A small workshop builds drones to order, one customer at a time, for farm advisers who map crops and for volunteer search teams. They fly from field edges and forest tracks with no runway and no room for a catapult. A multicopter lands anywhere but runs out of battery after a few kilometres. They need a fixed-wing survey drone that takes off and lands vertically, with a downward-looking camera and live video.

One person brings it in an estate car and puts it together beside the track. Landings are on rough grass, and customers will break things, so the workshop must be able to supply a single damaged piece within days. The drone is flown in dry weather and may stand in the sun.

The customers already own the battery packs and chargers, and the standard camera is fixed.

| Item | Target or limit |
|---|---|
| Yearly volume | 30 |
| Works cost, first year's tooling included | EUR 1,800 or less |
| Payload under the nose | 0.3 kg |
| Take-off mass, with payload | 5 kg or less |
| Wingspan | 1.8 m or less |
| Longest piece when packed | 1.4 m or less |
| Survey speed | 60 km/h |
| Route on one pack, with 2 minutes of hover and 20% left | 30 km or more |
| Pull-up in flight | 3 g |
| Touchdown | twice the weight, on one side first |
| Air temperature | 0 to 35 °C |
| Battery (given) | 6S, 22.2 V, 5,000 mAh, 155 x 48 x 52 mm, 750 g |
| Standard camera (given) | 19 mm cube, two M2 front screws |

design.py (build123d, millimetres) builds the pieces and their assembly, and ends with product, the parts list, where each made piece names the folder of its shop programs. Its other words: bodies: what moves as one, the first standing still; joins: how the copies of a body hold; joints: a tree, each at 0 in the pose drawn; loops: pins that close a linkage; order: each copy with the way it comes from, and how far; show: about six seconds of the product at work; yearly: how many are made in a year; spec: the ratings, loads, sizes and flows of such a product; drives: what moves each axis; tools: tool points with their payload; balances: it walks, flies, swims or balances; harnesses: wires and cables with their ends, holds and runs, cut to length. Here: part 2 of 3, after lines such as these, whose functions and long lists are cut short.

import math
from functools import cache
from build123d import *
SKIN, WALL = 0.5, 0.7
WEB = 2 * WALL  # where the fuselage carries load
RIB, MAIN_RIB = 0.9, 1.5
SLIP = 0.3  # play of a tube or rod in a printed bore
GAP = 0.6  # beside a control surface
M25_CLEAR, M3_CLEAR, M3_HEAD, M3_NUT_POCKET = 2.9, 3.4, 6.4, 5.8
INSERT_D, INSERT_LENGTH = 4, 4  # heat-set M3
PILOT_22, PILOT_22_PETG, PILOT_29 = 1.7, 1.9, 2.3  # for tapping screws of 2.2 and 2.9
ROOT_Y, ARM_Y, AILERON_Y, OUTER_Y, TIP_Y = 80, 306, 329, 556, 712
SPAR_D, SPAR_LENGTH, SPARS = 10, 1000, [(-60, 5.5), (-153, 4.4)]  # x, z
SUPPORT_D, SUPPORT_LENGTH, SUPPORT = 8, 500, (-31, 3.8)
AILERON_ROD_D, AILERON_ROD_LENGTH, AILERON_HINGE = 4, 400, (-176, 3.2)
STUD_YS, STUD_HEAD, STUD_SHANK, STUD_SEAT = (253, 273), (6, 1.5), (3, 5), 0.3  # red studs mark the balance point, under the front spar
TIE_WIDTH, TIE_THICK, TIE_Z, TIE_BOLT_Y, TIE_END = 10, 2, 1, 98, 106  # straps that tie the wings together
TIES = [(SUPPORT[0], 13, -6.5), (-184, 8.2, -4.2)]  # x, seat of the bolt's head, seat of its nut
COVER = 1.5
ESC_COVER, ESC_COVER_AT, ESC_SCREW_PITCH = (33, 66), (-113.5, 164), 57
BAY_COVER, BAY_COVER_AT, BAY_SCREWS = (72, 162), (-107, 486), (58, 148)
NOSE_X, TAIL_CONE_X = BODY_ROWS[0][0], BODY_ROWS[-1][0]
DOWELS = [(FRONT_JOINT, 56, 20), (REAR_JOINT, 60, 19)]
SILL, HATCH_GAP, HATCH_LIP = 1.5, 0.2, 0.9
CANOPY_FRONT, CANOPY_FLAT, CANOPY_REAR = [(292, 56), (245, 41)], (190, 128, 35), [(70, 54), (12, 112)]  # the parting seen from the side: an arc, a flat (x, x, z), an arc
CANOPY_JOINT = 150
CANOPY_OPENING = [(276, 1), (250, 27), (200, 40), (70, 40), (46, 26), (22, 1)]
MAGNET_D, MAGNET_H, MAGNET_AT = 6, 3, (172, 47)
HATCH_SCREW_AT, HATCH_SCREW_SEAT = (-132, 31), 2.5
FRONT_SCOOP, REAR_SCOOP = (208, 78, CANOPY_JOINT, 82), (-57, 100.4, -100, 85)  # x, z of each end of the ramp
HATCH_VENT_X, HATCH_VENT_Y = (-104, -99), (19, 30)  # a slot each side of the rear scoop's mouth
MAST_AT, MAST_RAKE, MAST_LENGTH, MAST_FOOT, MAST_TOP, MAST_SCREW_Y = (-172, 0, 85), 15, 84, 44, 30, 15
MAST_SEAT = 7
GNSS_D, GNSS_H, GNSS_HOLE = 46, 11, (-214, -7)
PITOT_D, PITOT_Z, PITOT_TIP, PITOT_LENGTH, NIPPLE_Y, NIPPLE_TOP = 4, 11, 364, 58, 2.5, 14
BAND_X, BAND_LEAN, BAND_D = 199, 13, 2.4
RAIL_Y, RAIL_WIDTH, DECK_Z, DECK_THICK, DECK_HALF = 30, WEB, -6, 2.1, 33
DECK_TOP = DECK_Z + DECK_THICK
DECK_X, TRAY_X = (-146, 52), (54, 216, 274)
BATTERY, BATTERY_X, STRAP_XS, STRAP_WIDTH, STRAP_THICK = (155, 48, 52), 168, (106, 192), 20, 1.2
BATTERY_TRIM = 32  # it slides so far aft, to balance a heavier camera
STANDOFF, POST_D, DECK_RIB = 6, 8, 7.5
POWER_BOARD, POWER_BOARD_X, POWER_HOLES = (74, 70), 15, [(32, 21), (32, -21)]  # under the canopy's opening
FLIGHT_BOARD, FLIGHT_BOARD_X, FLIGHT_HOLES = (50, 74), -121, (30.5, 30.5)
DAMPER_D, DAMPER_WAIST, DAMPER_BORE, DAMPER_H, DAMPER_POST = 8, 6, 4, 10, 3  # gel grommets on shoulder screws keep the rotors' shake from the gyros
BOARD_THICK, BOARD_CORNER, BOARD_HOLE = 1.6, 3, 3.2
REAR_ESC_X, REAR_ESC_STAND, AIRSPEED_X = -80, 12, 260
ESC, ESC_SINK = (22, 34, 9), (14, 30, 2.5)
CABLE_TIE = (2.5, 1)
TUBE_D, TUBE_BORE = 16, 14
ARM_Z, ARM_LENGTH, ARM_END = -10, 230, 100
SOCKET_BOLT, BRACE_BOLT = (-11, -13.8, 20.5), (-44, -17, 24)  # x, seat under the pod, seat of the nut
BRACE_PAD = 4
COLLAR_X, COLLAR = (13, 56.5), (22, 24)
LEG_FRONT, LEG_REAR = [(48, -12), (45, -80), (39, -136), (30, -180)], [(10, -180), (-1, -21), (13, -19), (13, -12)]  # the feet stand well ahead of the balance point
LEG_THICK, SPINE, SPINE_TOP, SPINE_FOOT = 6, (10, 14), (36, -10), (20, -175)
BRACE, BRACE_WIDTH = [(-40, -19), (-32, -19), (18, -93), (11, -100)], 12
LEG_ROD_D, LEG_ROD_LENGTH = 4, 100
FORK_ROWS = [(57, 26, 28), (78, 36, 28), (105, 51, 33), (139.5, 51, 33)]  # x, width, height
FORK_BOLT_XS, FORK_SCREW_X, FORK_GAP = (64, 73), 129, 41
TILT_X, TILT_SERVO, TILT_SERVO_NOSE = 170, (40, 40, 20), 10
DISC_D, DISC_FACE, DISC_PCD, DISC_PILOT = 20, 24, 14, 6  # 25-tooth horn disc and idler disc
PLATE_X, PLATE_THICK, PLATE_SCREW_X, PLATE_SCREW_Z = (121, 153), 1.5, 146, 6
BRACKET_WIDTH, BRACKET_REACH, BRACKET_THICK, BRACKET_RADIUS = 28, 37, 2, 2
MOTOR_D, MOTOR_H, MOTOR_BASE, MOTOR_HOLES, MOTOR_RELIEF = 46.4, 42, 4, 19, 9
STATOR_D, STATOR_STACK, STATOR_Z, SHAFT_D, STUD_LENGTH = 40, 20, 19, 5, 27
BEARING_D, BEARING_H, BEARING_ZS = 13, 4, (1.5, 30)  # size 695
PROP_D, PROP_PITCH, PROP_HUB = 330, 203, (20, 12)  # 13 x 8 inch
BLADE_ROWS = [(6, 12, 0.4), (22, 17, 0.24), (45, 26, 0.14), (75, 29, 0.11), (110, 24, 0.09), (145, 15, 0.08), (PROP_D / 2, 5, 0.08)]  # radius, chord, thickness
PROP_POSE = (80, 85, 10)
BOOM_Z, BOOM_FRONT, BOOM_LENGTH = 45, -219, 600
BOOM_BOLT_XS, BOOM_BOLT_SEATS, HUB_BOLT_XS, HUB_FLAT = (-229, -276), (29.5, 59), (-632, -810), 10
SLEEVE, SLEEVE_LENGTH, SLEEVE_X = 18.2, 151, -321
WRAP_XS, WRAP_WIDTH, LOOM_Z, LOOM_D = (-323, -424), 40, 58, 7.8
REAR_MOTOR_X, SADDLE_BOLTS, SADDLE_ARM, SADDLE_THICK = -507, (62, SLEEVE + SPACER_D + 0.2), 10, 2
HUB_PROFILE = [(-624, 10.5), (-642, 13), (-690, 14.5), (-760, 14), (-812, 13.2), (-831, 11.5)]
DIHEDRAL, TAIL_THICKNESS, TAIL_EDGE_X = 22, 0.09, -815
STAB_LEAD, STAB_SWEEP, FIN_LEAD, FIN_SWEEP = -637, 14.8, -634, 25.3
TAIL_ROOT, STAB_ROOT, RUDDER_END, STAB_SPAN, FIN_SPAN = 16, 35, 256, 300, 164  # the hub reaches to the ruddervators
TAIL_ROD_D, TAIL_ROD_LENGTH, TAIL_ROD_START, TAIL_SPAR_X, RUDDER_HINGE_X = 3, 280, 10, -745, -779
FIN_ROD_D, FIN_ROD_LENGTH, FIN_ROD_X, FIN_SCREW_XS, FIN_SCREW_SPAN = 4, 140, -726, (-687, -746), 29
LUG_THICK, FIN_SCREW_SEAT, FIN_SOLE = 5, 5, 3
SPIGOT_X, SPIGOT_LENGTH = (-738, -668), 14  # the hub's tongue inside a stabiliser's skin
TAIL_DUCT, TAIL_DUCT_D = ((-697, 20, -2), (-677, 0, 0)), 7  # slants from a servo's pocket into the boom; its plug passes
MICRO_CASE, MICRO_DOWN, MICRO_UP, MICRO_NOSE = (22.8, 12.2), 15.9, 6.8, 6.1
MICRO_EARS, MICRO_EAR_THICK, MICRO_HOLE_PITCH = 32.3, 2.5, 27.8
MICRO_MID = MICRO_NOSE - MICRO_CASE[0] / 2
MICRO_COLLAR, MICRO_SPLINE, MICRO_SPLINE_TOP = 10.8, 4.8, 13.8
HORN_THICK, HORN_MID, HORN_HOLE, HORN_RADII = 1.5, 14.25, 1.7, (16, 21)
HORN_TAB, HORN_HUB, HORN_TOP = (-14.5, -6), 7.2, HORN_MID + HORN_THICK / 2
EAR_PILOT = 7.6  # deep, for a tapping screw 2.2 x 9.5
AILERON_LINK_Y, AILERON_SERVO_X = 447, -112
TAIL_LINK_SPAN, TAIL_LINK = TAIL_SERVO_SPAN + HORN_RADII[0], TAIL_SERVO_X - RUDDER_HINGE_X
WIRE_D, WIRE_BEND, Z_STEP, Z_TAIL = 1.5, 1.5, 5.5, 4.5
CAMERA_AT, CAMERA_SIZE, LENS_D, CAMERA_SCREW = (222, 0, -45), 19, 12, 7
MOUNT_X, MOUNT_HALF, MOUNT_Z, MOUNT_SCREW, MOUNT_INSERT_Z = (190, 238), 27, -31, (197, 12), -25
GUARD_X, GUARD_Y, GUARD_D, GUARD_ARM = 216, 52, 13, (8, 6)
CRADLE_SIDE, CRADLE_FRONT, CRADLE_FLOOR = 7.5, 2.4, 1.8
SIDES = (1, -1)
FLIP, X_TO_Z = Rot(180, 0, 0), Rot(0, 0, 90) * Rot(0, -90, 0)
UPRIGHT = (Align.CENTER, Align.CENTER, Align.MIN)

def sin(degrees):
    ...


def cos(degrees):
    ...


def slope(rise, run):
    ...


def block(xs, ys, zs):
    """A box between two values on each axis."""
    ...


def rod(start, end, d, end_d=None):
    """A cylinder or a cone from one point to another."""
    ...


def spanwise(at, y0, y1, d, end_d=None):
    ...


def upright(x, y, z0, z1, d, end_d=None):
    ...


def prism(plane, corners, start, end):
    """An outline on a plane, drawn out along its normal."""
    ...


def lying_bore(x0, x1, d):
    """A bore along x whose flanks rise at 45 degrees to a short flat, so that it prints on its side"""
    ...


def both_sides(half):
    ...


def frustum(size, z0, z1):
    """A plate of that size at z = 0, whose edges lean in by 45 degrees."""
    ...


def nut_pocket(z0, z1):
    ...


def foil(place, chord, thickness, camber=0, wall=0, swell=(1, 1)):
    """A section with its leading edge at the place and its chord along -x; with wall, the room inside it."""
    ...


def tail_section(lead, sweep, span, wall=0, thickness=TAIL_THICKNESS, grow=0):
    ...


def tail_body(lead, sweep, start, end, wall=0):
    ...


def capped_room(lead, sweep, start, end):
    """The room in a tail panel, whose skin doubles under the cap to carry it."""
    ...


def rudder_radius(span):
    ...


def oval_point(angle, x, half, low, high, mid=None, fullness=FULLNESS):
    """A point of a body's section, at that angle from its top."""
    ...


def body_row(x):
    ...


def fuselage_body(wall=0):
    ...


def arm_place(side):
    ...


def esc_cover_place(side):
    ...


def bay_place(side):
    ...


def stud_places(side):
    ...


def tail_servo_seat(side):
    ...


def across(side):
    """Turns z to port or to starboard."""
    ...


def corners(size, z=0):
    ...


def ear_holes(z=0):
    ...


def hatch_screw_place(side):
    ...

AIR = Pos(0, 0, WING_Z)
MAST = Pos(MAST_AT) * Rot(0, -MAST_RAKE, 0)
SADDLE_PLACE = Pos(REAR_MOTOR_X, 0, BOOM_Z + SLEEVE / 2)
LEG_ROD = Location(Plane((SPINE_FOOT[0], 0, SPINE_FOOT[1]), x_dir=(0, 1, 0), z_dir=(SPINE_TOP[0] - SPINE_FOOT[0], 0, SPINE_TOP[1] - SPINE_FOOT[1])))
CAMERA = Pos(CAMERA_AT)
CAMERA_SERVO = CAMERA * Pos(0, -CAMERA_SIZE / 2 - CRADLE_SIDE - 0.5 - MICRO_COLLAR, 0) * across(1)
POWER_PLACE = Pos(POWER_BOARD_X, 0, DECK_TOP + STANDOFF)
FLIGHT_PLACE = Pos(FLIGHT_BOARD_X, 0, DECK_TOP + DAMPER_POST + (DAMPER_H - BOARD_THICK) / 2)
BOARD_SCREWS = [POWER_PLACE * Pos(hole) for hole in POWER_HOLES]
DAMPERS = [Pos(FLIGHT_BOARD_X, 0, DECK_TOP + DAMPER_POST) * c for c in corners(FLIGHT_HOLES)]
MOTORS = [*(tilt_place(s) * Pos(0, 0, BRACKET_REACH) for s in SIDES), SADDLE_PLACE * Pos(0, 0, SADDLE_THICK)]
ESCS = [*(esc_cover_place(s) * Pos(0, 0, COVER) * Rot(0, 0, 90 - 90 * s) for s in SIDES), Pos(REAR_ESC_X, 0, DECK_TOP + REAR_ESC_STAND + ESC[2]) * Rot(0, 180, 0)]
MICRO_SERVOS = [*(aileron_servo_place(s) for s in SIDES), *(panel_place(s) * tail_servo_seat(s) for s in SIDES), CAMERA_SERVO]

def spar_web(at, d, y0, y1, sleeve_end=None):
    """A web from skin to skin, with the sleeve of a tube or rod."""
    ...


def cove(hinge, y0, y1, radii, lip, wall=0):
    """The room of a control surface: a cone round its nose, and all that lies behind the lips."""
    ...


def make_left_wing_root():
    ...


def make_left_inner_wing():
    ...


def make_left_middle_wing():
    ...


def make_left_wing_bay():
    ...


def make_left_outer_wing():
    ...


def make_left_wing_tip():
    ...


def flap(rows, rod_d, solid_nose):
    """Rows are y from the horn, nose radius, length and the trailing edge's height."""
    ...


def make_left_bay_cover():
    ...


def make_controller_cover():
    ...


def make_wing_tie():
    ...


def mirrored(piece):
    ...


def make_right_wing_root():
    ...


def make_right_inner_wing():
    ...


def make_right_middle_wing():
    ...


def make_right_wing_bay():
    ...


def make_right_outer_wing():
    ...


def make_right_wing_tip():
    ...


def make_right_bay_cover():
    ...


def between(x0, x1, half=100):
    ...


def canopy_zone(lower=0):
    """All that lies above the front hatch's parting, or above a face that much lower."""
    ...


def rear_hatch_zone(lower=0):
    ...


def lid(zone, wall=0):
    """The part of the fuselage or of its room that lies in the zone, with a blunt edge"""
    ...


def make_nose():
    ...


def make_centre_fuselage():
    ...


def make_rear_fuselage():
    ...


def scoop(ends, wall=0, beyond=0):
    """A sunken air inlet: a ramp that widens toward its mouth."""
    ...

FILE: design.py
@cache
def canopy():
    magnet_x, magnet_y = MAGNET_AT
    front, rear, sill_z = CANOPY_FLAT
    opening = [(CANOPY_OPENING[0][0] - 5, 1), *((x, y - 2) for x, y in CANOPY_OPENING[1:-1]), (26, 1)]
    lip_y = opening[2][1]
    with BuildPart() as room:
        add(lid(canopy_zone(-SILL), WALL))
        add(prism(Plane.XY, both_sides(opening), 20, 100) & canopy_zone(1) - canopy_zone(-SILL - 1))
        ledges = [prism(Plane.XY, [(CANOPY_JOINT, s * 66), (CANOPY_JOINT, s * (magnet_y - 5)), (magnet_x + 5, s * (magnet_y - 5)), (magnet_x + 5, s * 66)], sill_z, sill_z + 5) for s in SIDES]
        add([*ledges, scoop(FRONT_SCOOP, WALL) & between(CANOPY_JOINT, NOSE_X)], mode=Mode.SUBTRACT)
    with BuildPart() as hatch:
        add(lid(canopy_zone(-HATCH_GAP)))
        add(room.part, mode=Mode.SUBTRACT)
        add(scoop(FRONT_SCOOP) & between(CANOPY_JOINT, NOSE_X), mode=Mode.SUBTRACT)
        add([block((rear, front), (s * lip_y, s * (lip_y + 1.8)), (sill_z - 4, sill_z + 1)) for s in SIDES])  # tongues
        add([upright(magnet_x, s * magnet_y, sill_z, sill_z + MAGNET_H, MAGNET_D + 0.2) for s in SIDES], mode=Mode.SUBTRACT)
    return hatch.part


def make_canopy_front():
    with BuildPart() as half:
        add(canopy())
        add(between(CANOPY_JOINT, NOSE_X), mode=Mode.INTERSECT)
    return half.part


def make_canopy_rear():
    with BuildPart() as half:
        add(canopy())
        add(between(0, CANOPY_JOINT), mode=Mode.INTERSECT)
    return half.part


def make_rear_hatch():
    with BuildPart() as room:
        add(fuselage_body(WEB))
        bosses = [hatch_screw_place(s) * block((-5, 5), (-5 * s, 20 * s), (-1, 20)) for s in SIDES]
        add([scoop(REAR_SCOOP, WEB, -0.5), MAST * upright(0, 0, -MAST_SEAT, 0, MAST_FOOT - 4), *bosses], mode=Mode.SUBTRACT)
    with BuildPart() as hatch:
        add([lid(rear_hatch_zone(-HATCH_GAP / 2)), MAST * upright(0, 0, -14, 0, MAST_FOOT + 3, MAST_FOOT) & rear_hatch_zone(-SILL)])
        add(room.part, mode=Mode.SUBTRACT)
        add([scoop(REAR_SCOOP), *(block(HATCH_VENT_X, [s * y for y in HATCH_VENT_Y], (60, 130)) for s in SIDES)], mode=Mode.SUBTRACT)
        screws = [hatch_screw_place(s) * upright(0, 0, *size) for s in SIDES for size in ((-1, 20, M3_CLEAR), (HATCH_SCREW_SEAT, 20, M3_HEAD))]
        add([*screws, *(MAST * upright(0, s * MAST_SCREW_Y, -MAST_SEAT - 1, 1, 3.2) for s in SIDES)], mode=Mode.SUBTRACT)
    return hatch.part


def make_mast():
    with BuildPart() as room:
        Cone(MAST_FOOT / 2 - WEB, MAST_TOP / 2 - WEB, MAST_LENGTH, align=UPRIGHT)
        split(bisect_by=Plane.XY.offset(MAST_LENGTH - MAIN_RIB), keep=Keep.BOTTOM)
        add([prism(Plane.YZ, [(s * (MAST_SCREW_Y - 4), 0), (s * 24, 0), (s * 24, 28), (s * (MAST_SCREW_Y - 4), 10)], -4, 4) for s in SIDES], mode=Mode.SUBTRACT)  # screw bosses
    with BuildPart() as mast:
        Cone(MAST_FOOT / 2, MAST_TOP / 2, MAST_LENGTH, align=UPRIGHT)
        add(room.part, mode=Mode.SUBTRACT)
        add([upright(0, s * MAST_SCREW_Y, 0, 9, PILOT_29) for s in SIDES], mode=Mode.SUBTRACT)
        with Locations((0, 0, 40)):
            with PolarLocations(18, 2, 125, 220):  # slits
                Box(14, 1.6, 62, mode=Mode.SUBTRACT)
    return mast.part


def make_equipment_deck():
    edge, seat, rib = POWER_BOARD_X - POWER_BOARD[0] / 2, DECK_THICK + STANDOFF, DECK_THICK + STANDOFF / 2
    lip = seat + BOARD_THICK + SLIP
    with BuildPart() as deck:
        with BuildSketch():
            with Locations((sum(DECK_X) / 2, 0)):
                RectangleRounded(DECK_X[1] - DECK_X[0], 2 * DECK_HALF, 4)
            with Locations((POWER_BOARD_X, 0)):
                RectangleRounded(50, 40, 6, mode=Mode.SUBTRACT)
            with Locations((-44, 0)):
                RectangleRounded(28, 24, 6, mode=Mode.SUBTRACT)
            with Locations([(REAR_ESC_X + k * (ESC[0] / 2 + CABLE_TIE[1]), 0) for k in SIDES]):  # for the rear controller's tie
                Rectangle(2 * CABLE_TIE[1], 2 * CABLE_TIE[0], mode=Mode.SUBTRACT)
            with Locations((FLIGHT_BOARD_X, 0)):
                Circle(12, mode=Mode.SUBTRACT)
        extrude(amount=DECK_THICK)
        with Locations([(sum(DECK_X) / 2, s * (DECK_HALF - DECK_RIB / 2)) for s in SIDES]):  # edge ribs
            Box(DECK_X[1] - DECK_X[0] - 10, DECK_RIB, rib, align=UPRIGHT)
        with Locations((edge, 0), (BOARD_SCREWS[0].position.X, 0)):  # cross ribs take the push of the plugs
            Box(POST_D - 1, 2 * RAIL_Y + RAIL_WIDTH, rib, align=UPRIGHT)
        with BuildSketch(*(Plane.XZ.offset(y) for _, y in POWER_HOLES)):  # the power board's rear edge slides under two claws
            with Locations((edge, 0)):
                Polygon((-3.5, 0), (3.5, 0), (3.5, seat), (-0.6, seat), (-0.6, lip - 0.6), (1.5, lip + 1.5), (1.5, lip + 2.6), (-3.5, lip + 2.6), align=None)
        extrude(amount=POST_D / 2, both=True)
        with Locations([(REAR_ESC_X, k * ESC[1] / 3) for k in SIDES]):  # two walls hold the rear controller up in the scoops' air, fins up
            Box(ESC[0] - 4, 2 * WEB, DECK_THICK + REAR_ESC_STAND, align=UPRIGHT)
        for x, y, z in (place.position for place in BOARD_SCREWS + DAMPERS):
            with Locations((x, y)):
                Cylinder(POST_D / 2, z - DECK_Z, align=UPRIGHT)
                Hole(INSERT_D / 2)
    return deck.part


def circuit_board(size, holes, d):
    with BuildPart() as board:
        with BuildSketch():
            RectangleRounded(*size, BOARD_CORNER)
            with Locations(holes):
                Circle(d / 2, mode=Mode.SUBTRACT)
        extrude(amount=BOARD_THICK)
    return board.part


def make_power_board():
    return circuit_board(POWER_BOARD, POWER_HOLES, BOARD_HOLE)


def make_flight_board():
    return circuit_board(FLIGHT_BOARD, corners(FLIGHT_HOLES), DAMPER_WAIST)


def make_battery_tray():
    rear, shoulder, front = TRAY_X
    with BuildPart() as tray:
        with BuildSketch() as plan:
            Polygon(*reversed(both_sides([(rear, DECK_HALF), (shoulder + 2, DECK_HALF), (shoulder + 2, 11), (front, 11)])), align=None)
            fillet(plan.vertices(), 3)
            with Locations([(x, s * (BATTERY[1] / 2 + 1)) for x in STRAP_XS for s in SIDES]):
                RectangleRounded(STRAP_WIDTH + 2, 2.6, 0.5, mode=Mode.SUBTRACT)
            with Locations((sum(STRAP_XS) / 2, 0)):
                RectangleRounded(44, 32, 6, mode=Mode.SUBTRACT)
        extrude(amount=DECK_THICK)
        with Locations([(BATTERY_X - BATTERY_TRIM / 2 + k * ((BATTERY[0] + BATTERY_TRIM) / 2 + 1.7), 0) for k in SIDES]):  # fences
            Box(3, 21, DECK_THICK + 6, align=UPRIGHT)
    return tray.part


def make_camera_mount():
    cheek = CAMERA_SERVO.position.Y + MICRO_EAR_THICK
    x, _, z = CAMERA_AT
    with BuildPart() as mount:
        with BuildSketch(Plane.XY.offset(MOUNT_Z)):
            with Locations((sum(MOUNT_X) / 2, 0)):
                RectangleRounded(MOUNT_X[1] - MOUNT_X[0], 2 * MOUNT_HALF, 3)
        extrude(amount=18)
        with Locations((GUARD_X, 0, MOUNT_Z)):  # outriggers that guard the camera
            Box(GUARD_ARM[0], 2 * GUARD_Y, GUARD_ARM[1], align=UPRIGHT)
            with GridLocations(0, 2 * GUARD_Y, 1, 2):
                Cylinder(GUARD_D / 2, 8, align=UPRIGHT)
        add(fuselage_body(), mode=Mode.SUBTRACT)
        with BuildSketch(Plane.XZ.offset(-cheek)):
            with Locations((x + MICRO_MID, z + 4)):
                RectangleRounded(MICRO_EARS + 4, 27, 3)
            with Locations((x + MICRO_MID, z)):
                Rectangle(MICRO_CASE[0] + 0.4, MICRO_CASE[1] + 0.4, mode=Mode.SUBTRACT)
                with GridLocations(MICRO_HOLE_PITCH, 0, 2, 1):
                    Circle(PILOT_22_PETG / 2, mode=Mode.SUBTRACT)
        extrude(amount=-EAR_PILOT)
        with BuildSketch(Plane.XY.offset(MOUNT_Z)):
            with Locations([(MOUNT_SCREW[0], s * MOUNT_SCREW[1]) for s in SIDES]):
                Circle(M3_CLEAR / 2)
        extrude(amount=20, mode=Mode.SUBTRACT)
    return mount.part


def horn_blade(play=0):
    """The outline of a micro servo's arm."""
    return both_sides([(0, -2.7 - play), (HORN_RADII[0], -1.8 - play)])


def make_camera_cradle():
    half = CAMERA_SIZE / 2
    side = -half - CRADLE_SIDE
    servo = CAMERA.inverse() * CAMERA_SERVO
    with BuildPart() as cradle:
        with BuildSketch():
            Polygon((-6, side), (half + CRADLE_FRONT, side), (half + CRADLE_FRONT, half + 1), (half, half + 1), (half, -half - 0.2), (-6, -half - 0.2), align=None)
        extrude(amount=half + 1, both=True)
        with BuildSketch(Plane.YZ.offset(half)):
            Circle(LENS_D / 2 + 0.2)
            with Locations([(k * CAMERA_SCREW, k * CAMERA_SCREW) for k in SIDES]):
                Circle(1.15)
        extrude(amount=CRADLE_FRONT, mode=Mode.SUBTRACT)
        key = [upright(0, 0, 0, HORN_TOP, HORN_HUB + 2 * SLIP), prism(Plane.XY, horn_blade(SLIP / 2), 0, HORN_TOP)]  # the servo's own arm lies in this pocket and turns the cradle
        add([servo * tool for tool in (*key, upright(0, 0, 0, 20, 2.3), upright(0, 0, HORN_TOP + CRADLE_FLOOR, 20, 4.6))], mode=Mode.SUBTRACT)
    return cradle.part


# ---------------------------------------------------------------- boom and tail


def make_boom_sleeve():
    with BuildPart() as sleeve:
        with BuildSketch(Plane.YZ):
            RectangleRounded(SLEEVE, SLEEVE, 2)
            Circle((TUBE_D + SLIP) / 2, mode=Mode.SUBTRACT)
        extrude(amount=-SLEEVE_LENGTH)
        chamfer(sleeve.edges().filter_by(lambda e: e.is_closed), 0.3)
        with Locations((REAR_MOTOR_X - SLEEVE_X + SLEEVE_LENGTH, 0, SLEEVE / 2)):  # the heads of the motor's screws lie in these notches and key the saddle
            with GridLocations(MOTOR_HOLES, MOTOR_HOLES, 2, 2):
                Hole(3, 2)
    return sleeve.part


def saddle_cross():
    """Four arms, out to the saddle's bolts."""
    with BuildSketch() as cross:
        for k in SIDES:
            SlotCenterToCenter(math.hypot(*SADDLE_BOLTS), SADDLE_ARM, rotation=k * slope(SADDLE_BOLTS[1], SADDLE_BOLTS[0]))
        fillet(cross.vertices().filter_by(lambda v: abs(v.X) < 1), 30)
        fillet(cross.vertices().filter_by(lambda v: abs(v.Y) < 1), 3.5)
    return cross.sketch


def make_motor_saddle():
    cross = saddle_cross()
    with BuildPart() as saddle:
        with BuildSketch():
            add(cross)
            RectangleRounded(MOTOR_HOLES + 10, STATOR_D, 8)
            Circle(MOTOR_RELIEF / 2, mode=Mode.SUBTRACT)
            with Locations(corners(SADDLE_BOLTS) + corners((MOTOR_HOLES, MOTOR_HOLES))):
                Circle(M3_CLEAR / 2, mode=Mode.SUBTRACT)
        extrude(amount=SADDLE_THICK)
    return saddle.part


def make_saddle_cap():
    cross = saddle_cross()
    with BuildPart() as cap:
        with BuildSketch():
            add(cross)
            with Locations(corners(SADDLE_BOLTS)):
                Circle(M3_CLEAR / 2, mode=Mode.SUBTRACT)
        extrude(amount=SADDLE_THICK)
    return cap.part


def fin_lug(x, play=0):
    """A tongue of the hub that stands in the fin."""
    end = FIN_SCREW_SPAN + 5 + play
    return prism(Plane.XY, [(x + 5 + play, 12), (x + 5 + play, end), (x - 3 - play, end), (x - 25 - 2 * play, 12)], -LUG_THICK / 2 - play, LUG_THICK / 2 + play)


def spigot():
    """A tongue of the hub that fills a stabiliser's front cell and laps its skin"""
    (rear, front), start, end = SPIGOT_X, STAB_ROOT - 1, STAB_ROOT + SPIGOT_LENGTH
    plan = [(front, start), (front, end), (rear + end - start, end), (rear, start)]
    return tail_body(STAB_LEAD, STAB_SWEEP, start - 1, end + 1, SKIN + SLIP / 2) & prism(Plane.XY, plan, -20, 20)


def tail_duct(side):
    return Rot(side * DIHEDRAL, 0, 0) * rod(*((x, side * span, z) for x, span, z in TAIL_DUCT), TAIL_DUCT_D)


def tail_servo_pocket(side):
    half = MICRO_CASE[1] / 2 + 0.2
    tools = [block((MICRO_NOSE - MICRO_CASE[0] - 0.2, MICRO_NOSE + 0.2), (-half, half), (-20, 10)), Pos(MICRO_MID, 0, 0) * FLIP * frustum((MICRO_EARS + 0.6, 2 * half), -5, 0),
             block((0, 14), (-side * (half + 2.5), side * half), (-12.5, -7)),  # for the lead
             *(hole * upright(0, 0, -EAR_PILOT, 1, PILOT_22) for hole in ear_holes())]
    return [Rot(side * DIHEDRAL, 0, 0) * tail_servo_seat(side) * tool for tool in tools]


def make_tail_hub():
    rear = BOOM_FRONT - BOOM_LENGTH
    panels = [(Rot(DIHEDRAL, 0, 0), STAB_LEAD, STAB_SWEEP), (Rot(180 - DIHEDRAL, 0, 0), STAB_LEAD, STAB_SWEEP), (Rot(-90, 0, 0), FIN_LEAD, FIN_SWEEP)]
    with BuildPart() as hub:
        with BuildSketch(Plane.XZ):
            with BuildLine():
                Spline(*HUB_PROFILE)
                Polyline(HUB_PROFILE[-1], (HUB_PROFILE[-1][0], 0), (HUB_PROFILE[0][0], 0), HUB_PROFILE[0])
            make_face()
        revolve(axis=Axis.X)
        for turn, lead, sweep in panels:  # a faired root for each panel
            add(turn * Solid.make_loft([tail_section(lead, sweep, 7, thickness=0.11, grow=8), tail_section(lead, sweep, TAIL_ROOT)], True))
        add([turn * stub for turn, *_ in panels[:2] for stub in (tail_body(STAB_LEAD, STAB_SWEEP, TAIL_ROOT, STAB_ROOT), spigot())])
        add([panels[2][0] * fin_lug(x) for x in FIN_SCREW_XS])
        front = HUB_PROFILE[0][0]
        add([rod((front, 0, 0), (rear, 0, 0), TUBE_D + SLIP), rod((rear, 0, 0), (rear - 20, 0, 0), TUBE_BORE + 1), rod((front, 0, 0), (front - 1, 0, 0), TUBE_D + 1.6, TUBE_D)], mode=Mode.SUBTRACT)
        rods = [turn * spanwise((x, 0), TAIL_ROD_START, STAB_ROOT + 1, TAIL_ROD_D + SLIP) for turn, *_ in panels[:2] for x in (TAIL_SPAR_X, RUDDER_HINGE_X)]
        servos = [tool for s in SIDES for tool in (*tail_servo_pocket(s), tail_duct(s))]
        fin = [panels[2][0] * tool for tool in (spanwise((FIN_ROD_X, 0), TAIL_ROD_START, 20, FIN_ROD_D + SLIP), *(upright(x, FIN_SCREW_SPAN, -5, 5, PILOT_22) for x in FIN_SCREW_XS))]
        bolts = [Pos(x, 0, 0) * across(1) * tool for x in HUB_BOLT_XS for tool in (upright(0, 0, -20, -HUB_FLAT, 8.5), upright(0, 0, -20, 20, M3_CLEAR), nut_pocket(HUB_FLAT, 20))]
        add([*rods, *servos, *fin, *bolts], mode=Mode.SUBTRACT)
    return hub.part


@cache
def make_left_stabiliser():
    hinge, spar = (RUDDER_HINGE_X, 0), (TAIL_SPAR_X, 0)
    radii = [rudder_radius(span) + 0.3 for span in (STAB_ROOT, RUDDER_END)]
    with BuildPart() as room:
        add(tail_body(STAB_LEAD, STAB_SWEEP, STAB_ROOT - 1, RUDDER_END + 1, SKIN))
        add([block(xs, (0, STAB_ROOT + RIB), (-20, 20)) for xs in ((TAIL_EDGE_X, SPIGOT_X[0]), (SPIGOT_X[1] + SLIP, STAB_LEAD))], mode=Mode.SUBTRACT)  # the root rib, open for the hub's tongue
        add([*spar_web(spar, TAIL_ROD_D, 0, STAB_SPAN), *cove(hinge, STAB_ROOT - 1, RUDDER_END + 2, radii, 2.8, SKIN)], mode=Mode.SUBTRACT)
    with BuildPart() as panel:
        add(tail_body(STAB_LEAD, STAB_SWEEP, STAB_ROOT, RUDDER_END))
        add(room.part, mode=Mode.SUBTRACT)
        add([*cove(hinge, STAB_ROOT - 1, RUDDER_END + 2, radii, 2.8), spanwise(spar, 0, STAB_SPAN, TAIL_ROD_D + SLIP)], mode=Mode.SUBTRACT)
    return panel.part


def make_right_stabiliser():
    return mirrored(make_left_stabiliser())


def make_stabiliser_tip():
    rods = [(x, 0) for x in (TAIL_SPAR_X, RUDDER_HINGE_X)]
    shoulder = STAB_SPAN - 5
    with BuildPart() as room:
        add(capped_room(STAB_LEAD, STAB_SWEEP, RUDDER_END + RIB, shoulder - 1))
        add([solid for at in rods for solid in spar_web(at, TAIL_ROD_D, 0, STAB_SPAN)] + [block((TAIL_EDGE_X, RUDDER_HINGE_X + 2.6), (0, STAB_SPAN), (-20, 20))], mode=Mode.SUBTRACT)
    with BuildPart() as tip:
        rows = [(RUDDER_END, 1, 0), (shoulder, 1, 0), (STAB_SPAN - 2, 0.8, -1.5), (STAB_SPAN, 0.35, -5)]
        add(Solid.make_loft([tail_section(STAB_LEAD, STAB_SWEEP, span, 0, share * TAIL_THICKNESS, grow) for span, share, grow in rows], True))
        add(room.part, mode=Mode.SUBTRACT)
        add([spanwise(at, 0, TAIL_ROD_START + TAIL_ROD_LENGTH + SLIP, TAIL_ROD_D + SLIP) for at in rods], mode=Mode.SUBTRACT)
        add([spanwise((TAIL_SPAR_X + k * 14, 0), 0, RUDDER_END + RIB + 1, 4) for k in SIDES], mode=Mode.SUBTRACT)  # breathers
    return tip.part


def make_ruddervator():
    return flap([(span - TAIL_LINK_SPAN, rudder_radius(span) - 0.2, RUDDER_HINGE_X - TAIL_EDGE_X, 0) for span in (STAB_ROOT + GAP, RUDDER_END - GAP)], TAIL_ROD_D, True)


def make_ventral_fin():
    with BuildPart() as room:
        add(capped_room(FIN_LEAD, FIN_SWEEP, TAIL_ROOT + RIB, FIN_SPAN - FIN_SOLE))
        add(spar_web((FIN_ROD_X, 0), FIN_ROD_D, 0, FIN_SPAN), mode=Mode.SUBTRACT)
        add([prism(Plane.XY, [(x + 7, 12), (x + 7, FIN_SCREW_SPAN + 7), (x - 4, FIN_SCREW_SPAN + 7), (x - 28, 12)], -20, 20) for x in FIN_SCREW_XS], mode=Mode.SUBTRACT)
    with BuildPart() as fin:
        add(tail_body(FIN_LEAD, FIN_SWEEP, TAIL_ROOT, FIN_SPAN))
        add(room.part, mode=Mode.SUBTRACT)
        screws = [upright(x, FIN_SCREW_SPAN, *size) for x in FIN_SCREW_XS for size in ((-5.2, 20, 2.4), (FIN_SCREW_SEAT, 20, 5))]
        breathers = [spanwise((x, 0), 0, TAIL_ROOT + RIB + 1, 4) for x in (FIN_SCREW_XS[0] + 20, FIN_SCREW_XS[1] - 32)]
        add([*(fin_lug(x, SLIP / 2) for x in FIN_SCREW_XS), spanwise((FIN_ROD_X, 0), 0, TAIL_ROD_START + FIN_ROD_LENGTH, FIN_ROD_D + SLIP), *screws, *breathers], mode=Mode.SUBTRACT)
    return fin.part


# ---------------------------------------------------------------- legs, tilt joints and linkages


def make_front_leg():
    bolt_x, seat, _ = BRACE_BOLT
    with BuildPart() as leg:
        with BuildSketch(Plane.XZ) as blade:
            with BuildLine():
                Spline(*LEG_FRONT)
                Polyline(LEG_FRONT[-1], *LEG_REAR, LEG_FRONT[0])
            make_face()
            fillet(blade.vertices().group_by(Axis.Y)[0], 4)
        extrude(amount=LEG_THICK / 2, both=True)
        with BuildSketch(Plane(LEG_ROD)):
            RectangleRounded(SPINE[1], SPINE[0], 2)
        extrude(amount=math.dist(SPINE_TOP, SPINE_FOOT))
        with BuildSketch(Plane.XZ):
            Polygon(*reversed(BRACE), align=None)
            with Locations((bolt_x + 3, seat - BRACE_PAD / 2)):
                Rectangle(18, BRACE_PAD)
        extrude(amount=BRACE_WIDTH / 2, both=True)
        with BuildSketch(Plane.YZ.offset(COLLAR_X[0])):
            RectangleRounded(*COLLAR, 3)
        extrude(amount=COLLAR_X[1] - COLLAR_X[0])
        add([lying_bore(*COLLAR_X, TUBE_D + SLIP), rod((COLLAR_X[0], 0, 0), (COLLAR_X[0] + 1, 0, 0), TUBE_D + 1.6, TUBE_D)], mode=Mode.SUBTRACT)
        add([LEG_ROD * X_TO_Z * lying_bore(-10, LEG_ROD_LENGTH, LEG_ROD_D + SLIP), upright(bolt_x, 0, seat - BRACE_PAD, seat, M3_CLEAR)], mode=Mode.SUBTRACT)
    return leg.part


def make_tilt_fork():
    rear, throat, end = FORK_ROWS[0][0], FORK_ROWS[2][0], FORK_ROWS[3][0]
    with BuildPart() as fork:
        for x, width, height in FORK_ROWS:
            with BuildSketch(Plane.YZ.offset(x)):
                RectangleRounded(width, height, 2.5)
        loft(ruled=True)
        add(block((throat, end), (-FORK_GAP / 2, FORK_GAP / 2), (-20, 20)), mode=Mode.SUBTRACT)
        with Locations((PLATE_X[0] - 0.5, 0, 0)):  # grooves for the servo's plates
            Box(30, TILT_SERVO[1] + 2 * PLATE_THICK, TILT_SERVO[2] + SLIP, align=(Align.MIN, Align.CENTER, Align.CENTER), mode=Mode.SUBTRACT)
        add([prism(Plane.XZ, [(end - 6, k * 17), (end + 1, k * 17), (end + 1, k * 11)], -30, 30) for k in SIDES], mode=Mode.SUBTRACT)
        add([rod((rear, 0, 0), (ARM_END, 0, 0), TUBE_D + SLIP), rod((rear, 0, 0), (end, 0, 0), TUBE_BORE + 1)], mode=Mode.SUBTRACT)
        add([rod((rear, 0, 0), (rear + 1, 0, 0), TUBE_D + 1.6, TUBE_D), rod((ARM_END, 0, 0), (ARM_END + 1.5, 0, 0), TUBE_D + SLIP, TUBE_BORE)], mode=Mode.SUBTRACT)
        add([spanwise((FORK_SCREW_X, 0), -30, 30, M3_CLEAR), *(upright(x, 0, -20, 20, M3_CLEAR) for x in FORK_BOLT_XS)], mode=Mode.SUBTRACT)
    return fork.part


def make_servo_plate():
    with BuildPart() as plate:
        with BuildSketch():
            with Locations((sum(PLATE_X) / 2 - FORK_SCREW_X, 0)):
                RectangleRounded(PLATE_X[1] - PLATE_X[0], TILT_SERVO[2], 2)
            Circle(M3_CLEAR / 2, mode=Mode.SUBTRACT)
            with Locations([(PLATE_SCREW_X - FORK_SCREW_X, k * PLATE_SCREW_Z) for k in SIDES]):
                Circle(1.2, mode=Mode.SUBTRACT)
        extrude(amount=PLATE_THICK)
    return plate.part


def make_tilt_bracket():
    outside = DISC_FACE + BRACKET_THICK
    with BuildPart() as bracket:
        with BuildSketch(Plane.YZ):
            with Locations((0, BRACKET_REACH)):
                RectangleRounded(2 * outside, 100, BRACKET_RADIUS + BRACKET_THICK, align=(Align.CENTER, Align.MAX))
            with Locations((0, BRACKET_REACH - BRACKET_THICK)):
                RectangleRounded(2 * DISC_FACE, 100, BRACKET_RADIUS, align=(Align.CENTER, Align.MAX), mode=Mode.SUBTRACT)
        extrude(amount=BRACKET_WIDTH / 2, both=True)
        with BuildSketch(Plane.XZ):
            with Locations((0, BRACKET_REACH)):
                SlotCenterToCenter(2 * BRACKET_REACH, BRACKET_WIDTH, rotation=90)
            Circle(DISC_PILOT / 2 + 0.1, mode=Mode.SUBTRACT)
            with PolarLocations(DISC_PCD / 2, 4):
                Circle(M25_CLEAR / 2, mode=Mode.SUBTRACT)
        extrude(amount=outside, both=True, mode=Mode.INTERSECT)
        with BuildSketch(Plane.XY.offset(BRACKET_REACH)):
            Circle(MOTOR_RELIEF / 2)
            with GridLocations(MOTOR_HOLES, MOTOR_HOLES, 2, 2):
                Circle(M3_CLEAR / 2)
        extrude(amount=-BRACKET_THICK, mode=Mode.SUBTRACT)
    return bracket.part


def make_control_horn():
    """About the hinge's axis: the tab is glued into the surface, the inner hole serves an aileron, the outer a ruddervator."""
    inner, outer = HORN_RADII
    with BuildPart() as horn:
        with BuildSketch() as outline:
            Polygon((HORN_TAB[0], -2), (HORN_TAB[1], -2), (HORN_TAB[1], 8), (3, inner - 1), (3, outer + 3), (-3, outer + 3), (HORN_TAB[0], 7), align=None)
            fillet(outline.vertices().group_by(Axis.Y)[-1], 2.5)
            with Locations((0, inner), (0, outer)):
                Circle(HORN_HOLE / 2, mode=Mode.SUBTRACT)
        extrude(amount=HORN_THICK)
    return horn.part


def pushrod(length, turn):
    """A wire with a Z-bend at each end: the first crosses the control horn along y, the second is turned from it."""
    step = Vector(0, Z_STEP / 2, 0)
    far_step = Vector(0, -cos(turn), -sin(turn)) * Z_STEP
    knee = Vector(length, 0, 0) + step
    with BuildPart() as wire:
        with BuildLine() as path:
            FilletPolyline(-step - (Z_TAIL, 0, 0), -step, step, step + (length / 2, 0, 0), radius=WIRE_BEND)
            FilletPolyline(step + (length / 2, 0, 0), knee, knee + far_step, knee + far_step + (Z_TAIL, 0, 0), radius=WIRE_BEND)
        with BuildSketch(Plane(-step - (Z_TAIL, 0, 0), z_dir=(1, 0, 0))):
            Circle(WIRE_D / 2)
        sweep(path=path.wire())
    return wire.part


def make_aileron_pushrod():
    return pushrod(AILERON_SERVO_X - AILERON_HINGE[0], 0)


def make_tail_pushrod():
    return pushrod(TAIL_LINK, 90)


# ---------------------------------------------------------------- bought parts


def tube(d, bore, length):
    """Carbon tube or rod, along z from 0."""
    with BuildPart() as member:
        Cylinder(d / 2, length, align=UPRIGHT)
        chamfer(member.edges().filter_by(GeomType.CIRCLE), 0.3)
        if bore:
            Hole(bore / 2)
    return member.part


def make_arm_tube():
    with BuildPart() as arm:
        add(Pos(ARM_END, 0, 0) * Rot(0, -90, 0) * tube(TUBE_D, TUBE_BORE, ARM_LENGTH))
        with Locations([(x, 0) for x in (SOCKET_BOLT[0], BRACE_BOLT[0], *FORK_BOLT_XS)]):
            Hole(1.55)
    return arm.part


def make_tail_boom():
    with BuildPart() as boom:
        add(Pos(BOOM_FRONT, 0, 0) * Rot(0, -90, 0) * tube(TUBE_D, TUBE_BORE, BOOM_LENGTH))
        with Locations([Pos(x, 0, 0) for x in BOOM_BOLT_XS] + [Pos(x, 0, 0) * across(1) for x in HUB_BOLT_XS]):
            Hole(1.55)
        add([tail_duct(s) for s in SIDES], mode=Mode.SUBTRACT)
    return boom.part

def make_motor_base():
    with BuildPart() as base:
        with BuildSketch():
            Circle(STATOR_D / 2)
            with PolarLocations(13, 4):
                SlotOverall(11, 5, rotation=90, mode=Mode.SUBTRACT)
            with GridLocations(MOTOR_HOLES, MOTOR_HOLES, 2, 2):  # M3 on a 19 mm square
                Circle(1.5, mode=Mode.SUBTRACT)
        extrude(amount=MOTOR_BASE)
        Cylinder(BEARING_D / 2 + 1.5, BEARING_ZS[1] + BEARING_H, align=UPRIGHT)
        Hole(BEARING_D / 2 - 1)
        add([upright(0, 0, 0, BEARING_ZS[0] + BEARING_H, BEARING_D), upright(0, 0, BEARING_ZS[1], MOTOR_H, BEARING_D)], mode=Mode.SUBTRACT)
    return base.part


def make_motor_bearing():
    with BuildPart() as bearing:
        Cylinder(BEARING_D / 2, BEARING_H, align=UPRIGHT)
        Hole(SHAFT_D / 2 + 0.02)
        with BuildSketch(Plane.XY, Plane.XY.offset(BEARING_H)):  # shields
            Circle(BEARING_D / 2 - 1)
            Circle(SHAFT_D / 2 + 1, mode=Mode.SUBTRACT)
        extrude(amount=0.3, both=True, mode=Mode.SUBTRACT)
    return bearing.part


def make_motor_stator():
    with BuildPart() as stator:
        with Locations((0, 0, STATOR_Z)):
            Cylinder(STATOR_D / 2, STATOR_STACK)
            Cylinder(STATOR_D / 2 - 1.5, STATOR_STACK + 7)  # end turns
            with PolarLocations(STATOR_D * 0.42, 12):
                Box(STATOR_D * 0.3, 1.6, MOTOR_H, mode=Mode.SUBTRACT)
        Hole(BEARING_D / 2 + 1.5)
    return stator.part


def make_motor_bell():
    rim, crown, ring = MOTOR_BASE + 0.5, MOTOR_H - 2, MOTOR_D / 2 - 1.3
    ceiling = BEARING_ZS[1] + BEARING_H
    with BuildPart() as bell:
        with BuildSketch(Plane.XZ):
            Polygon((0, 0.5), (3.4, 0.5), (3.4, BEARING_ZS[0] - 0.05), (SHAFT_D / 2, BEARING_ZS[0] - 0.05), (SHAFT_D / 2, ceiling + 0.05), (3.4, ceiling + 0.05), (3.4, ceiling + 2), (ring - 2, ceiling + 2),
                    (ring, ceiling), (ring, rim), (MOTOR_D / 2, rim), (MOTOR_D / 2, crown - 4), (ring - 2, crown), (9, crown), (8, MOTOR_H), (SHAFT_D / 2, MOTOR_H),
                    (SHAFT_D / 2, MOTOR_H + STUD_LENGTH - 0.5), (SHAFT_D / 2 - 0.5, MOTOR_H + STUD_LENGTH), (0, MOTOR_H + STUD_LENGTH), align=None)
        revolve(axis=Axis.Z)
        with Locations((0, 0, STATOR_Z)):
            with PolarLocations(STATOR_D / 2 + 1.3, 14):  # magnets
                Box(2, 7, STATOR_STACK)
        with BuildSketch(Plane.XY.offset(ceiling + 1)):
            with PolarLocations(14.5, 6):  # air windows
                RectangleRounded(8, 8.5, 2)
        extrude(amount=8, mode=Mode.SUBTRACT)
    return bell.part


def propeller(hand):
    """Hand 1 turns anticlockwise, seen from above."""
    sections = []
    for radius, chord, thickness in BLADE_ROWS:
        angle = min(slope(PROP_PITCH, 2 * math.pi * radius), 26)
        sections.append(foil(Pos(0, radius, PROP_HUB[1] / 2) * Rot(0, 0, 90 + 90 * hand) * Rot(0, -angle, 0) * Pos(0.45 * chord, 0, 0), chord, thickness, 0.04))
    blade = Solid.make_loft(sections)
    with BuildPart() as prop:
        Cylinder(PROP_HUB[0] / 2, PROP_HUB[1], align=UPRIGHT)
        with PolarLocations(0, 2):
            add(blade)
        Hole(SHAFT_D / 2 + 0.05)
    return prop.part


def make_tilt_servo_case():
    length, width, height = TILT_SERVO
    with BuildPart() as case:
        with BuildSketch(Plane.XZ):
            with Locations((TILT_SERVO_NOSE - length / 2, 0)):
                RectangleRounded(length, height, 1.5)
        extrude(amount=width / 2, both=True)
        with BuildSketch(Plane.XZ.offset(10), Plane.XZ.offset(-10)):  # seams of the lids
            with Locations((TILT_SERVO_NOSE - length / 2, 0)):
                Rectangle(length + 1, height + 1)
                RectangleRounded(length - 0.6, height - 0.6, 1.2, mode=Mode.SUBTRACT)
        extrude(amount=0.15, both=True, mode=Mode.SUBTRACT)
        add([spanwise((0, 0), s * (width / 2 - 6), s * width, DISC_PILOT + 0.06) for s in SIDES], mode=Mode.SUBTRACT)
        add([spanwise((PLATE_SCREW_X - TILT_X, k * PLATE_SCREW_Z), s * (width / 2 - 8), s * width, 2) for s in SIDES for k in SIDES], mode=Mode.SUBTRACT)
    return case.part


def make_tilt_servo_disc():
    """The horn disc on the output, and the idler disc opposite; z runs out from the servo's middle."""
    side = TILT_SERVO[1] / 2
    with BuildPart() as disc:
        add([upright(0, 0, side - 5.9, DISC_FACE, DISC_PILOT), upright(0, 0, side + 0.1, DISC_FACE, 9), upright(0, 0, side + 0.6, DISC_FACE, DISC_D)])
        with PolarLocations(DISC_PCD / 2, 4):
            Hole(1.25)
        with BuildSketch(Plane.XY.offset(DISC_FACE)):
            RegularPolygon(1, 6, major_radius=False)
        extrude(amount=-1.5, mode=Mode.SUBTRACT)
    return disc.part


def make_micro_servo_case():
    with BuildPart() as case:
        with BuildSketch(Plane.XY.offset(-MICRO_DOWN)):
            with Locations((MICRO_MID, 0)):
                RectangleRounded(*MICRO_CASE, 0.6)
        extrude(amount=MICRO_DOWN + MICRO_UP)
        with BuildSketch():
            with Locations((MICRO_MID, 0)):
                RectangleRounded(MICRO_EARS, MICRO_CASE[1], 1)
            with Locations(ear_holes()):
                Circle(1.15, mode=Mode.SUBTRACT)
        extrude(amount=MICRO_EAR_THICK)
        add([upright(0, 0, MICRO_UP, MICRO_COLLAR, 11.6), upright(-6.6, 0, MICRO_UP, MICRO_COLLAR, 5.6)])
        add([upright(0, 0, MICRO_UP, MICRO_COLLAR, MICRO_SPLINE + 0.1), upright(0, 0, MICRO_UP, MICRO_UP + 2.2, 9.4)], mode=Mode.SUBTRACT)
    return case.part


def make_micro_servo_output():
    with BuildPart() as output:
        add([upright(0, 0, MICRO_UP + 0.1, MICRO_UP + 2.1, 9), upright(0, 0, MICRO_UP + 1, MICRO_SPLINE_TOP, MICRO_SPLINE)])
        with Locations((0, 0, MICRO_SPLINE_TOP)):
            with PolarLocations(MICRO_SPLINE / 2, 21):
                Box(0.4, 0.3, 5, mode=Mode.SUBTRACT)
            Hole(1, 5)
    return output.part


def make_servo_arm():
    reach = HORN_RADII[0]
    with BuildPart() as arm:
        add(upright(0, 0, MICRO_COLLAR + 0.5, HORN_TOP, HORN_HUB))
        with BuildSketch(Plane.XY.offset(HORN_TOP)):
            Polygon(*horn_blade(), align=None)
            with Locations((reach, 0)):
                Circle(1.8)
            with Locations((reach, 0), (reach - 3.5, 0), (reach - 7, 0)):
                Circle(HORN_HOLE / 2, mode=Mode.SUBTRACT)
        extrude(amount=-HORN_THICK)
        add(upright(0, 0, 0, MICRO_SPLINE_TOP, MICRO_SPLINE), mode=Mode.SUBTRACT)
        with Locations((0, 0, MICRO_SPLINE_TOP - 1)):
            with PolarLocations(MICRO_SPLINE / 2, 21):
                Box(0.36, 0.26, 2.4)
        Hole(1.1)
    return arm.part


def make_speed_controller():
    """Heat sink down; the supply's and the signal's leads leave at -y, the motor's at +y."""
    with BuildPart() as esc:
        Box(*ESC, align=UPRIGHT)
        fillet(esc.edges().filter_by(Axis.Y), 1.5)
        with Locations((0, 0, -ESC_SINK[2])):
            Box(*ESC_SINK, align=UPRIGHT)
            with GridLocations(0, 3, 1, 9):
                Box(ESC_SINK[0], 1.6, 3, mode=Mode.SUBTRACT)
    return esc.part


def make_battery():
    with BuildPart() as pack:
        Box(*BATTERY, align=UPRIGHT)
        fillet(pack.edges(), 3)
    return pack.part


def make_battery_strap():
    height = BATTERY[2] + DECK_THICK
    with BuildPart() as strap:
        with BuildSketch(Plane.YZ) as inside:
            Rectangle(BATTERY[1], height, align=(Align.CENTER, Align.MIN))
            fillet(inside.vertices().group_by(Axis.Y)[-1], 3)
            pack = inside.face()
            offset(amount=STRAP_THICK)
            add(pack, mode=Mode.SUBTRACT)
        extrude(amount=STRAP_WIDTH / 2, both=True)
    return strap.part


def make_controller_tie():
    """Round the rear controller and the deck under it."""
    shoulder = DECK_THICK + REAR_ESC_STAND + ESC[2]
    flank = [(0, ESC[0] / 2), (shoulder, ESC[0] / 2), (shoulder + ESC_SINK[2], ESC_SINK[0] / 2)]
    with BuildPart() as tie:
        with BuildSketch(Plane.ZX) as inside:
            Polygon(*reversed(both_sides(flank)), align=None)
            held = inside.face()
            offset(amount=CABLE_TIE[1])
            add(held, mode=Mode.SUBTRACT)
        extrude(amount=CABLE_TIE[0] / 2, both=True)
        with Locations((ESC[0] / 2, 0, shoulder - 3)):  # head
            Box(3.6, 4.7, 5, align=(Align.MIN, Align.CENTER, Align.CENTER))
    return tie.part


def make_board_damper():
    lip = (DAMPER_H - BOARD_THICK) / 2
    with BuildPart() as damper:
        add([upright(0, 0, 0, DAMPER_H, DAMPER_WAIST), upright(0, 0, 0, lip, DAMPER_D - 1, DAMPER_D), upright(0, 0, DAMPER_H, DAMPER_H - lip, DAMPER_D - 1, DAMPER_D)])
        Hole(DAMPER_BORE / 2)
    return damper.part


def make_damper_screw():
    """The shoulder seats on z = 0."""
    with BuildPart() as fastener:
        add([Pos(0, 0, DAMPER_H) * screw(3, DAMPER_H + 7, 7, 3, 2), upright(0, 0, 0, DAMPER_H, DAMPER_BORE)])
    return fastener.part


def make_balance_stud():
    with BuildPart() as stud:
        add(upright(0, 0, 0, -STUD_HEAD[1], STUD_HEAD[0]))
        fillet(stud.edges().sort_by(Axis.Z)[0], 1.2)
        add(upright(0, 0, 0, STUD_SHANK[1], STUD_SHANK[0]))
        chamfer(stud.edges().sort_by(Axis.Z)[-1], 0.4)
    return stud.part


def module(board, can):
    """A small bought board with its screening can."""
    with BuildPart() as unit:
        with BuildSketch():
            RectangleRounded(*board, 1.5)
        extrude(amount=BOARD_THICK)
        Box(*can, align=UPRIGHT)
    return unit.part


def make_radio_receiver():
    with BuildPart() as receiver:
        add(module((14, 22), (11, 16, 5)))
        add([spanwise((0, 3.5), 7, 32, 1.6), rod((-22, 32, 3.5), (22, 32, 3.5), 2.4)])  # dipole
    return receiver.part


def make_video_transmitter():
    with BuildPart() as transmitter:
        add(module((30, 22), (27, 19, 8)))
        with Locations((0, 0, 8)):
            with GridLocations(3, 0, 8, 1):
                Box(1.5, 19, 5, mode=Mode.SUBTRACT)
        add([spanwise((0, 4), 9, 24, 3), spanwise((0, 5), 24, 36, 9)])  # aerial
    return transmitter.part


def make_airspeed_sensor():
    with BuildPart() as sensor:
        add(module((22, 18), (12, 12, 9)))
        add([upright(0, s * NIPPLE_Y, 8, NIPPLE_TOP, 2) for s in SIDES])
    return sensor.part


def make_pitot_tube():
    with BuildPart() as pitot:
        add(rod((0, 0, 0), (-PITOT_LENGTH + 6, 0, 0), PITOT_D))
        fillet(pitot.edges().sort_by(Axis.X)[-1], 1.2)
        add([rod((-PITOT_LENGTH + 9, 0, 0), (-PITOT_LENGTH, s * NIPPLE_Y, 0), 2) for s in SIDES])
        add([rod((1, 0, 0), (-8, 0, 0), 1), upright(-14, 0, -3, 3, 0.6)], mode=Mode.SUBTRACT)
    return pitot.part


def make_satellite_receiver():
    with BuildPart() as puck:
        Cylinder(GNSS_D / 2, GNSS_H, align=UPRIGHT)
        fillet(puck.edges().sort_by(Axis.Z)[-1], 4)
        fillet(puck.edges().sort_by(Axis.Z)[0], 1.5)
    return puck.part


def make_camera():
    half = CAMERA_SIZE / 2
    with BuildPart() as camera:
        Box(CAMERA_SIZE, CAMERA_SIZE, CAMERA_SIZE)
        fillet(camera.edges().filter_by(Axis.X), 1)
        add(rod((half, 0, 0), (half + 11, 0, 0), LENS_D))
        add(rod((half + 10, 0, 0), (half + 11, 0, 0), 7, 10), mode=Mode.SUBTRACT)
        add([rod((half - 5, k * CAMERA_SCREW, k * CAMERA_SCREW), (half, k * CAMERA_SCREW, k * CAMERA_SCREW), 2) for k in SIDES], mode=Mode.SUBTRACT)
    return camera.part


def make_canopy_band():
    points = []
    for angle in range(0, 360, 30):
        x, half, low, high = body_row(BAND_X + BAND_LEAN * cos(angle))
        points.append(oval_point(angle, x, half + BAND_D / 2, low - BAND_D / 2, high + BAND_D / 2))
    with BuildPart() as band:
        loop = Edge.make_spline(points, periodic=True)
        sections = [Wire.make_circle(BAND_D / 2, Plane(loop @ (k / 32), (loop % (k / 32)).cross(Vector(1, 0, 0)), loop % (k / 32))) for k in range(17)]
        add(Solid.make_loft(sections))
        mirror(about=Plane.XZ)
    return band.part


def make_boom_tape():
    """Wound round the sleeve and the three motor wires on top of it."""
    with BuildPart() as tape:
        with BuildSketch(Plane.YZ) as inside:
            RectangleRounded(SLEEVE, SLEEVE, 2)
            with Locations((0, SLEEVE / 2)):
                SlotCenterPoint((0, 0), (0, LOOM_Z - BOOM_Z - SLEEVE / 2), LOOM_D)
            core = inside.face()
            offset(amount=0.7)
            add(core, mode=Mode.SUBTRACT)
        extrude(amount=-WRAP_WIDTH)
    return tape.part


def screw(d, length, head_d, head_h, key=0, dome=0.3):
    """The head bears on z = 0; without a key it has a cross recess."""
    with BuildPart() as fastener:
        Cylinder(head_d / 2, head_h, align=UPRIGHT)
        fillet(fastener.edges().sort_by(Axis.Z)[-1], dome)
        add(upright(0, 0, 0, -length, d))
        chamfer(fastener.edges().sort_by(Axis.Z)[0], d / 8)
        with BuildSketch(Plane.XY.offset(head_h)):
            if key:
                RegularPolygon(key / 2, 6, major_radius=False)
            else:
                Rectangle(d, d / 4)
                Rectangle(d / 4, d)
        extrude(amount=-0.6 * head_h, mode=Mode.SUBTRACT)
    return fastener.part


def cap_screw(length):
    return screw(3, length, 5.5, 3, 2.5)


def button_screw(length):
    return screw(3, length, 5.7, 1.65, 2, 1.4)


def nut(d, flats, height, collar):
    with BuildPart() as fastener:
        with BuildSketch():
            RegularPolygon(flats / 2, 6, major_radius=False)
        extrude(amount=height)
        add(upright(0, 0, height, height + collar, 0.94 * flats, 0.8 * flats))
        Hole(d / 2)
    return fastener.part


def ring(d, bore, z0, z1):
    with BuildPart() as plain:
        add(upright(0, 0, z0, z1, d))
        Hole(bore / 2)
    return plain.part


# ---------------------------------------------------------------- assembly

if __name__ == "__main__":
    def placed(piece, places):
        return [AIR * place * piece for place in places]

    def each_side(place):
        return [place(s) for s in SIDES]

    def servo_side(s, k, x=TILT_X, out=0, z=0):
        """On one flank of a tilt servo, with z outward."""
        return arm_place(s) * Pos(x, k * out, z) * across(k)

    ARM_TURNS = [-90, 90, 90, -90, 0]  # of each micro servo's output
    OUTPUTS = [servo * Rot(0, 0, turn) for servo, turn in zip(MICRO_SERVOS, ARM_TURNS)]
    ROTORS = [motor * Rot(0, 0, pose) for motor, pose in zip(MOTORS, PROP_POSE)]
    SERVO_FLANK = TILT_SERVO[1] / 2
    SADDLE_UNDERSIDE = SADDLE_PLACE * Pos(0, 0, -SLEEVE - SADDLE_THICK)
    insert, lock_nut = ring(INSERT_D, 3, -INSERT_LENGTH, 0), nut(3, 5.5, 2.4, 1.6)

    assembly = Compound(children=[
        AIR * make_centre_fuselage(),  # Centre fuselage-1
        AIR * make_nose(),  # Nose-1
        AIR * make_rear_fuselage(),  # Rear fuselage-1
        *placed(tube(2, 0, 6), [Pos(x - 3, s * y, z) * Rot(0, 90, 0) for x, y, z in DOWELS for s in SIDES]),  # Dowel
        AIR * make_canopy_front(),  # Canopy front-1
        AIR * make_canopy_rear(),  # Canopy rear-1
        *placed(tube(MAGNET_D, 0, MAGNET_H), [Pos(MAGNET_AT[0], s * MAGNET_AT[1], CANOPY_FLAT[2] - drop) for drop in (MAGNET_H, 0) for s in SIDES]),  # Magnet
        AIR * make_canopy_band(),  # Canopy band-1
        AIR * make_rear_hatch(),  # Rear hatch-1
        *placed(insert, each_side(hatch_screw_place)),  # Hatch insert
        *placed(button_screw(8), [hatch_screw_place(s) * Pos(0, 0, HATCH_SCREW_SEAT) for s in SIDES]),  # Hatch screw
        AIR * MAST * make_mast(),  # Mast-1
        *placed(screw(2.9, 13, 5.5, 2.4, 0, 1), [MAST * Pos(0, s * MAST_SCREW_Y, -MAST_SEAT) * FLIP for s in SIDES]),  # Mast screw
        AIR * MAST * Pos(0, 0, MAST_LENGTH) * make_satellite_receiver(),  # Satellite receiver-1
        AIR * Pos(PITOT_TIP, 0, PITOT_Z) * make_pitot_tube(),  # Pitot tube-1

        AIR * Pos(0, 0, DECK_Z) * make_equipment_deck(),  # Equipment deck-1
        *placed(insert, BOARD_SCREWS + DAMPERS),  # Deck insert
        AIR * POWER_PLACE * make_power_board(),  # Power board-1
        AIR * FLIGHT_PLACE * make_flight_board(),  # Flight board-1
        *placed(button_screw(6), [place * Pos(0, 0, BOARD_THICK) for place in BOARD_SCREWS]),  # Board screw
        *placed(make_board_damper(), DAMPERS),  # Board damper
        *placed(make_damper_screw(), DAMPERS),  # Damper screw
        *placed(make_speed_controller(), ESCS),  # Speed controller
        AIR * Pos(REAR_ESC_X, 1.5, DECK_Z) * make_controller_tie(),  # Controller tie-1
        AIR * Pos(0, 0, DECK_Z) * make_battery_tray(),  # Battery tray-1
        AIR * Pos(BATTERY_X, 0, DECK_TOP) * make_battery(),  # Battery-1
        *placed(make_battery_strap(), [Pos(x, 0, DECK_Z) for x in STRAP_XS]),  # Battery strap
        AIR * Pos(AIRSPEED_X, 0, DECK_TOP) * make_airspeed_sensor(),  # Airspeed sensor-1

        AIR * make_camera_mount(),  # Camera mount-1
        *placed(insert, [Pos(MOUNT_SCREW[0], s * MOUNT_SCREW[1], MOUNT_INSERT_Z) * FLIP for s in SIDES]),  # Mount insert
        *placed(button_screw(10), [Pos(MOUNT_SCREW[0], s * MOUNT_SCREW[1], MOUNT_Z) * FLIP for s in SIDES]),  # Mount screw
        AIR * CAMERA * make_camera_cradle(),  # Camera cradle-1
        AIR * CAMERA * make_camera(),  # Camera-1
        *placed(screw(2, 6, 3.8, 2, 1.5), [CAMERA * Pos(CAMERA_SIZE / 2 + CRADLE_FRONT, k * CAMERA_SCREW, k * CAMERA_SCREW) * Rot(0, 90, 0) for k in SIDES]),  # Camera screw

        *placed(make_wing_tie(), [Pos(x, 0, TIE_Z) for x, *_ in TIES]),  # Wing tie
        *placed(tube(SPAR_D, SPAR_D - 2, SPAR_LENGTH), [Pos(x, -SPAR_LENGTH / 2, z) * across(1) for x, z in SPARS]),  # Main spar
        AIR * make_left_wing_root(),  # Left wing root-1
        AIR * make_left_inner_wing(),  # Left inner wing-1
        AIR * make_left_middle_wing(),  # Left middle wing-1
        AIR * make_left_wing_bay(),  # Left wing bay-1
        AIR * make_left_outer_wing(),  # Left outer wing-1
        AIR * make_left_wing_tip(),  # Left wing tip-1
        AIR * make_right_wing_root(),  # Right wing root-1
        AIR * make_right_inner_wing(),  # Right inner wing-1
        AIR * make_right_middle_wing(),  # Right middle wing-1
        AIR * make_right_wing_bay(),  # Right wing bay-1
        AIR * make_right_outer_wing(),  # Right outer wing-1
        AIR * make_right_wing_tip(),  # Right wing tip-1
        *placed(tube(SUPPORT_D, SUPPORT_D - 2, SUPPORT_LENGTH), [Pos(SUPPORT[0], s * TIP_Y, SUPPORT[1]) * across(-s) for s in SIDES]),  # Wing support
        *placed(cap_screw(35), [Pos(x, s * TIE_BOLT_Y, head) for s in SIDES for x, head, _ in TIES[:1]]),  # Front wing bolt
        *placed(cap_screw(30), [Pos(x, s * TIE_BOLT_Y, head) for s in SIDES for x, head, _ in TIES[1:]]),  # Rear wing bolt
        *placed(lock_nut, [Pos(x, s * TIE_BOLT_Y, seat) * Rot(0, 0, 30) * FLIP for s in SIDES for x, _, seat in TIES]),  # Root nut
        *placed(make_balance_stud(), [place for s in SIDES for place in stud_places(s)]),  # Balance stud
        *placed(make_controller_cover(), each_side(esc_cover_place)),  # Controller cover
        *placed(screw(2.2, 6.5, 4.2, 1.8, 0, 0.8), [esc_cover_place(s) * Pos(0, k * ESC_SCREW_PITCH / 2, 0) * FLIP for s in SIDES for k in SIDES]),  # Cover screw
        AIR * bay_place(1) * make_left_bay_cover(),  # Left bay cover-1
        AIR * bay_place(-1) * make_right_bay_cover(),  # Right bay cover-1
        *placed(insert, [bay_place(s) * c * FLIP for s in SIDES for c in corners(BAY_SCREWS, COVER)]),  # Bay insert
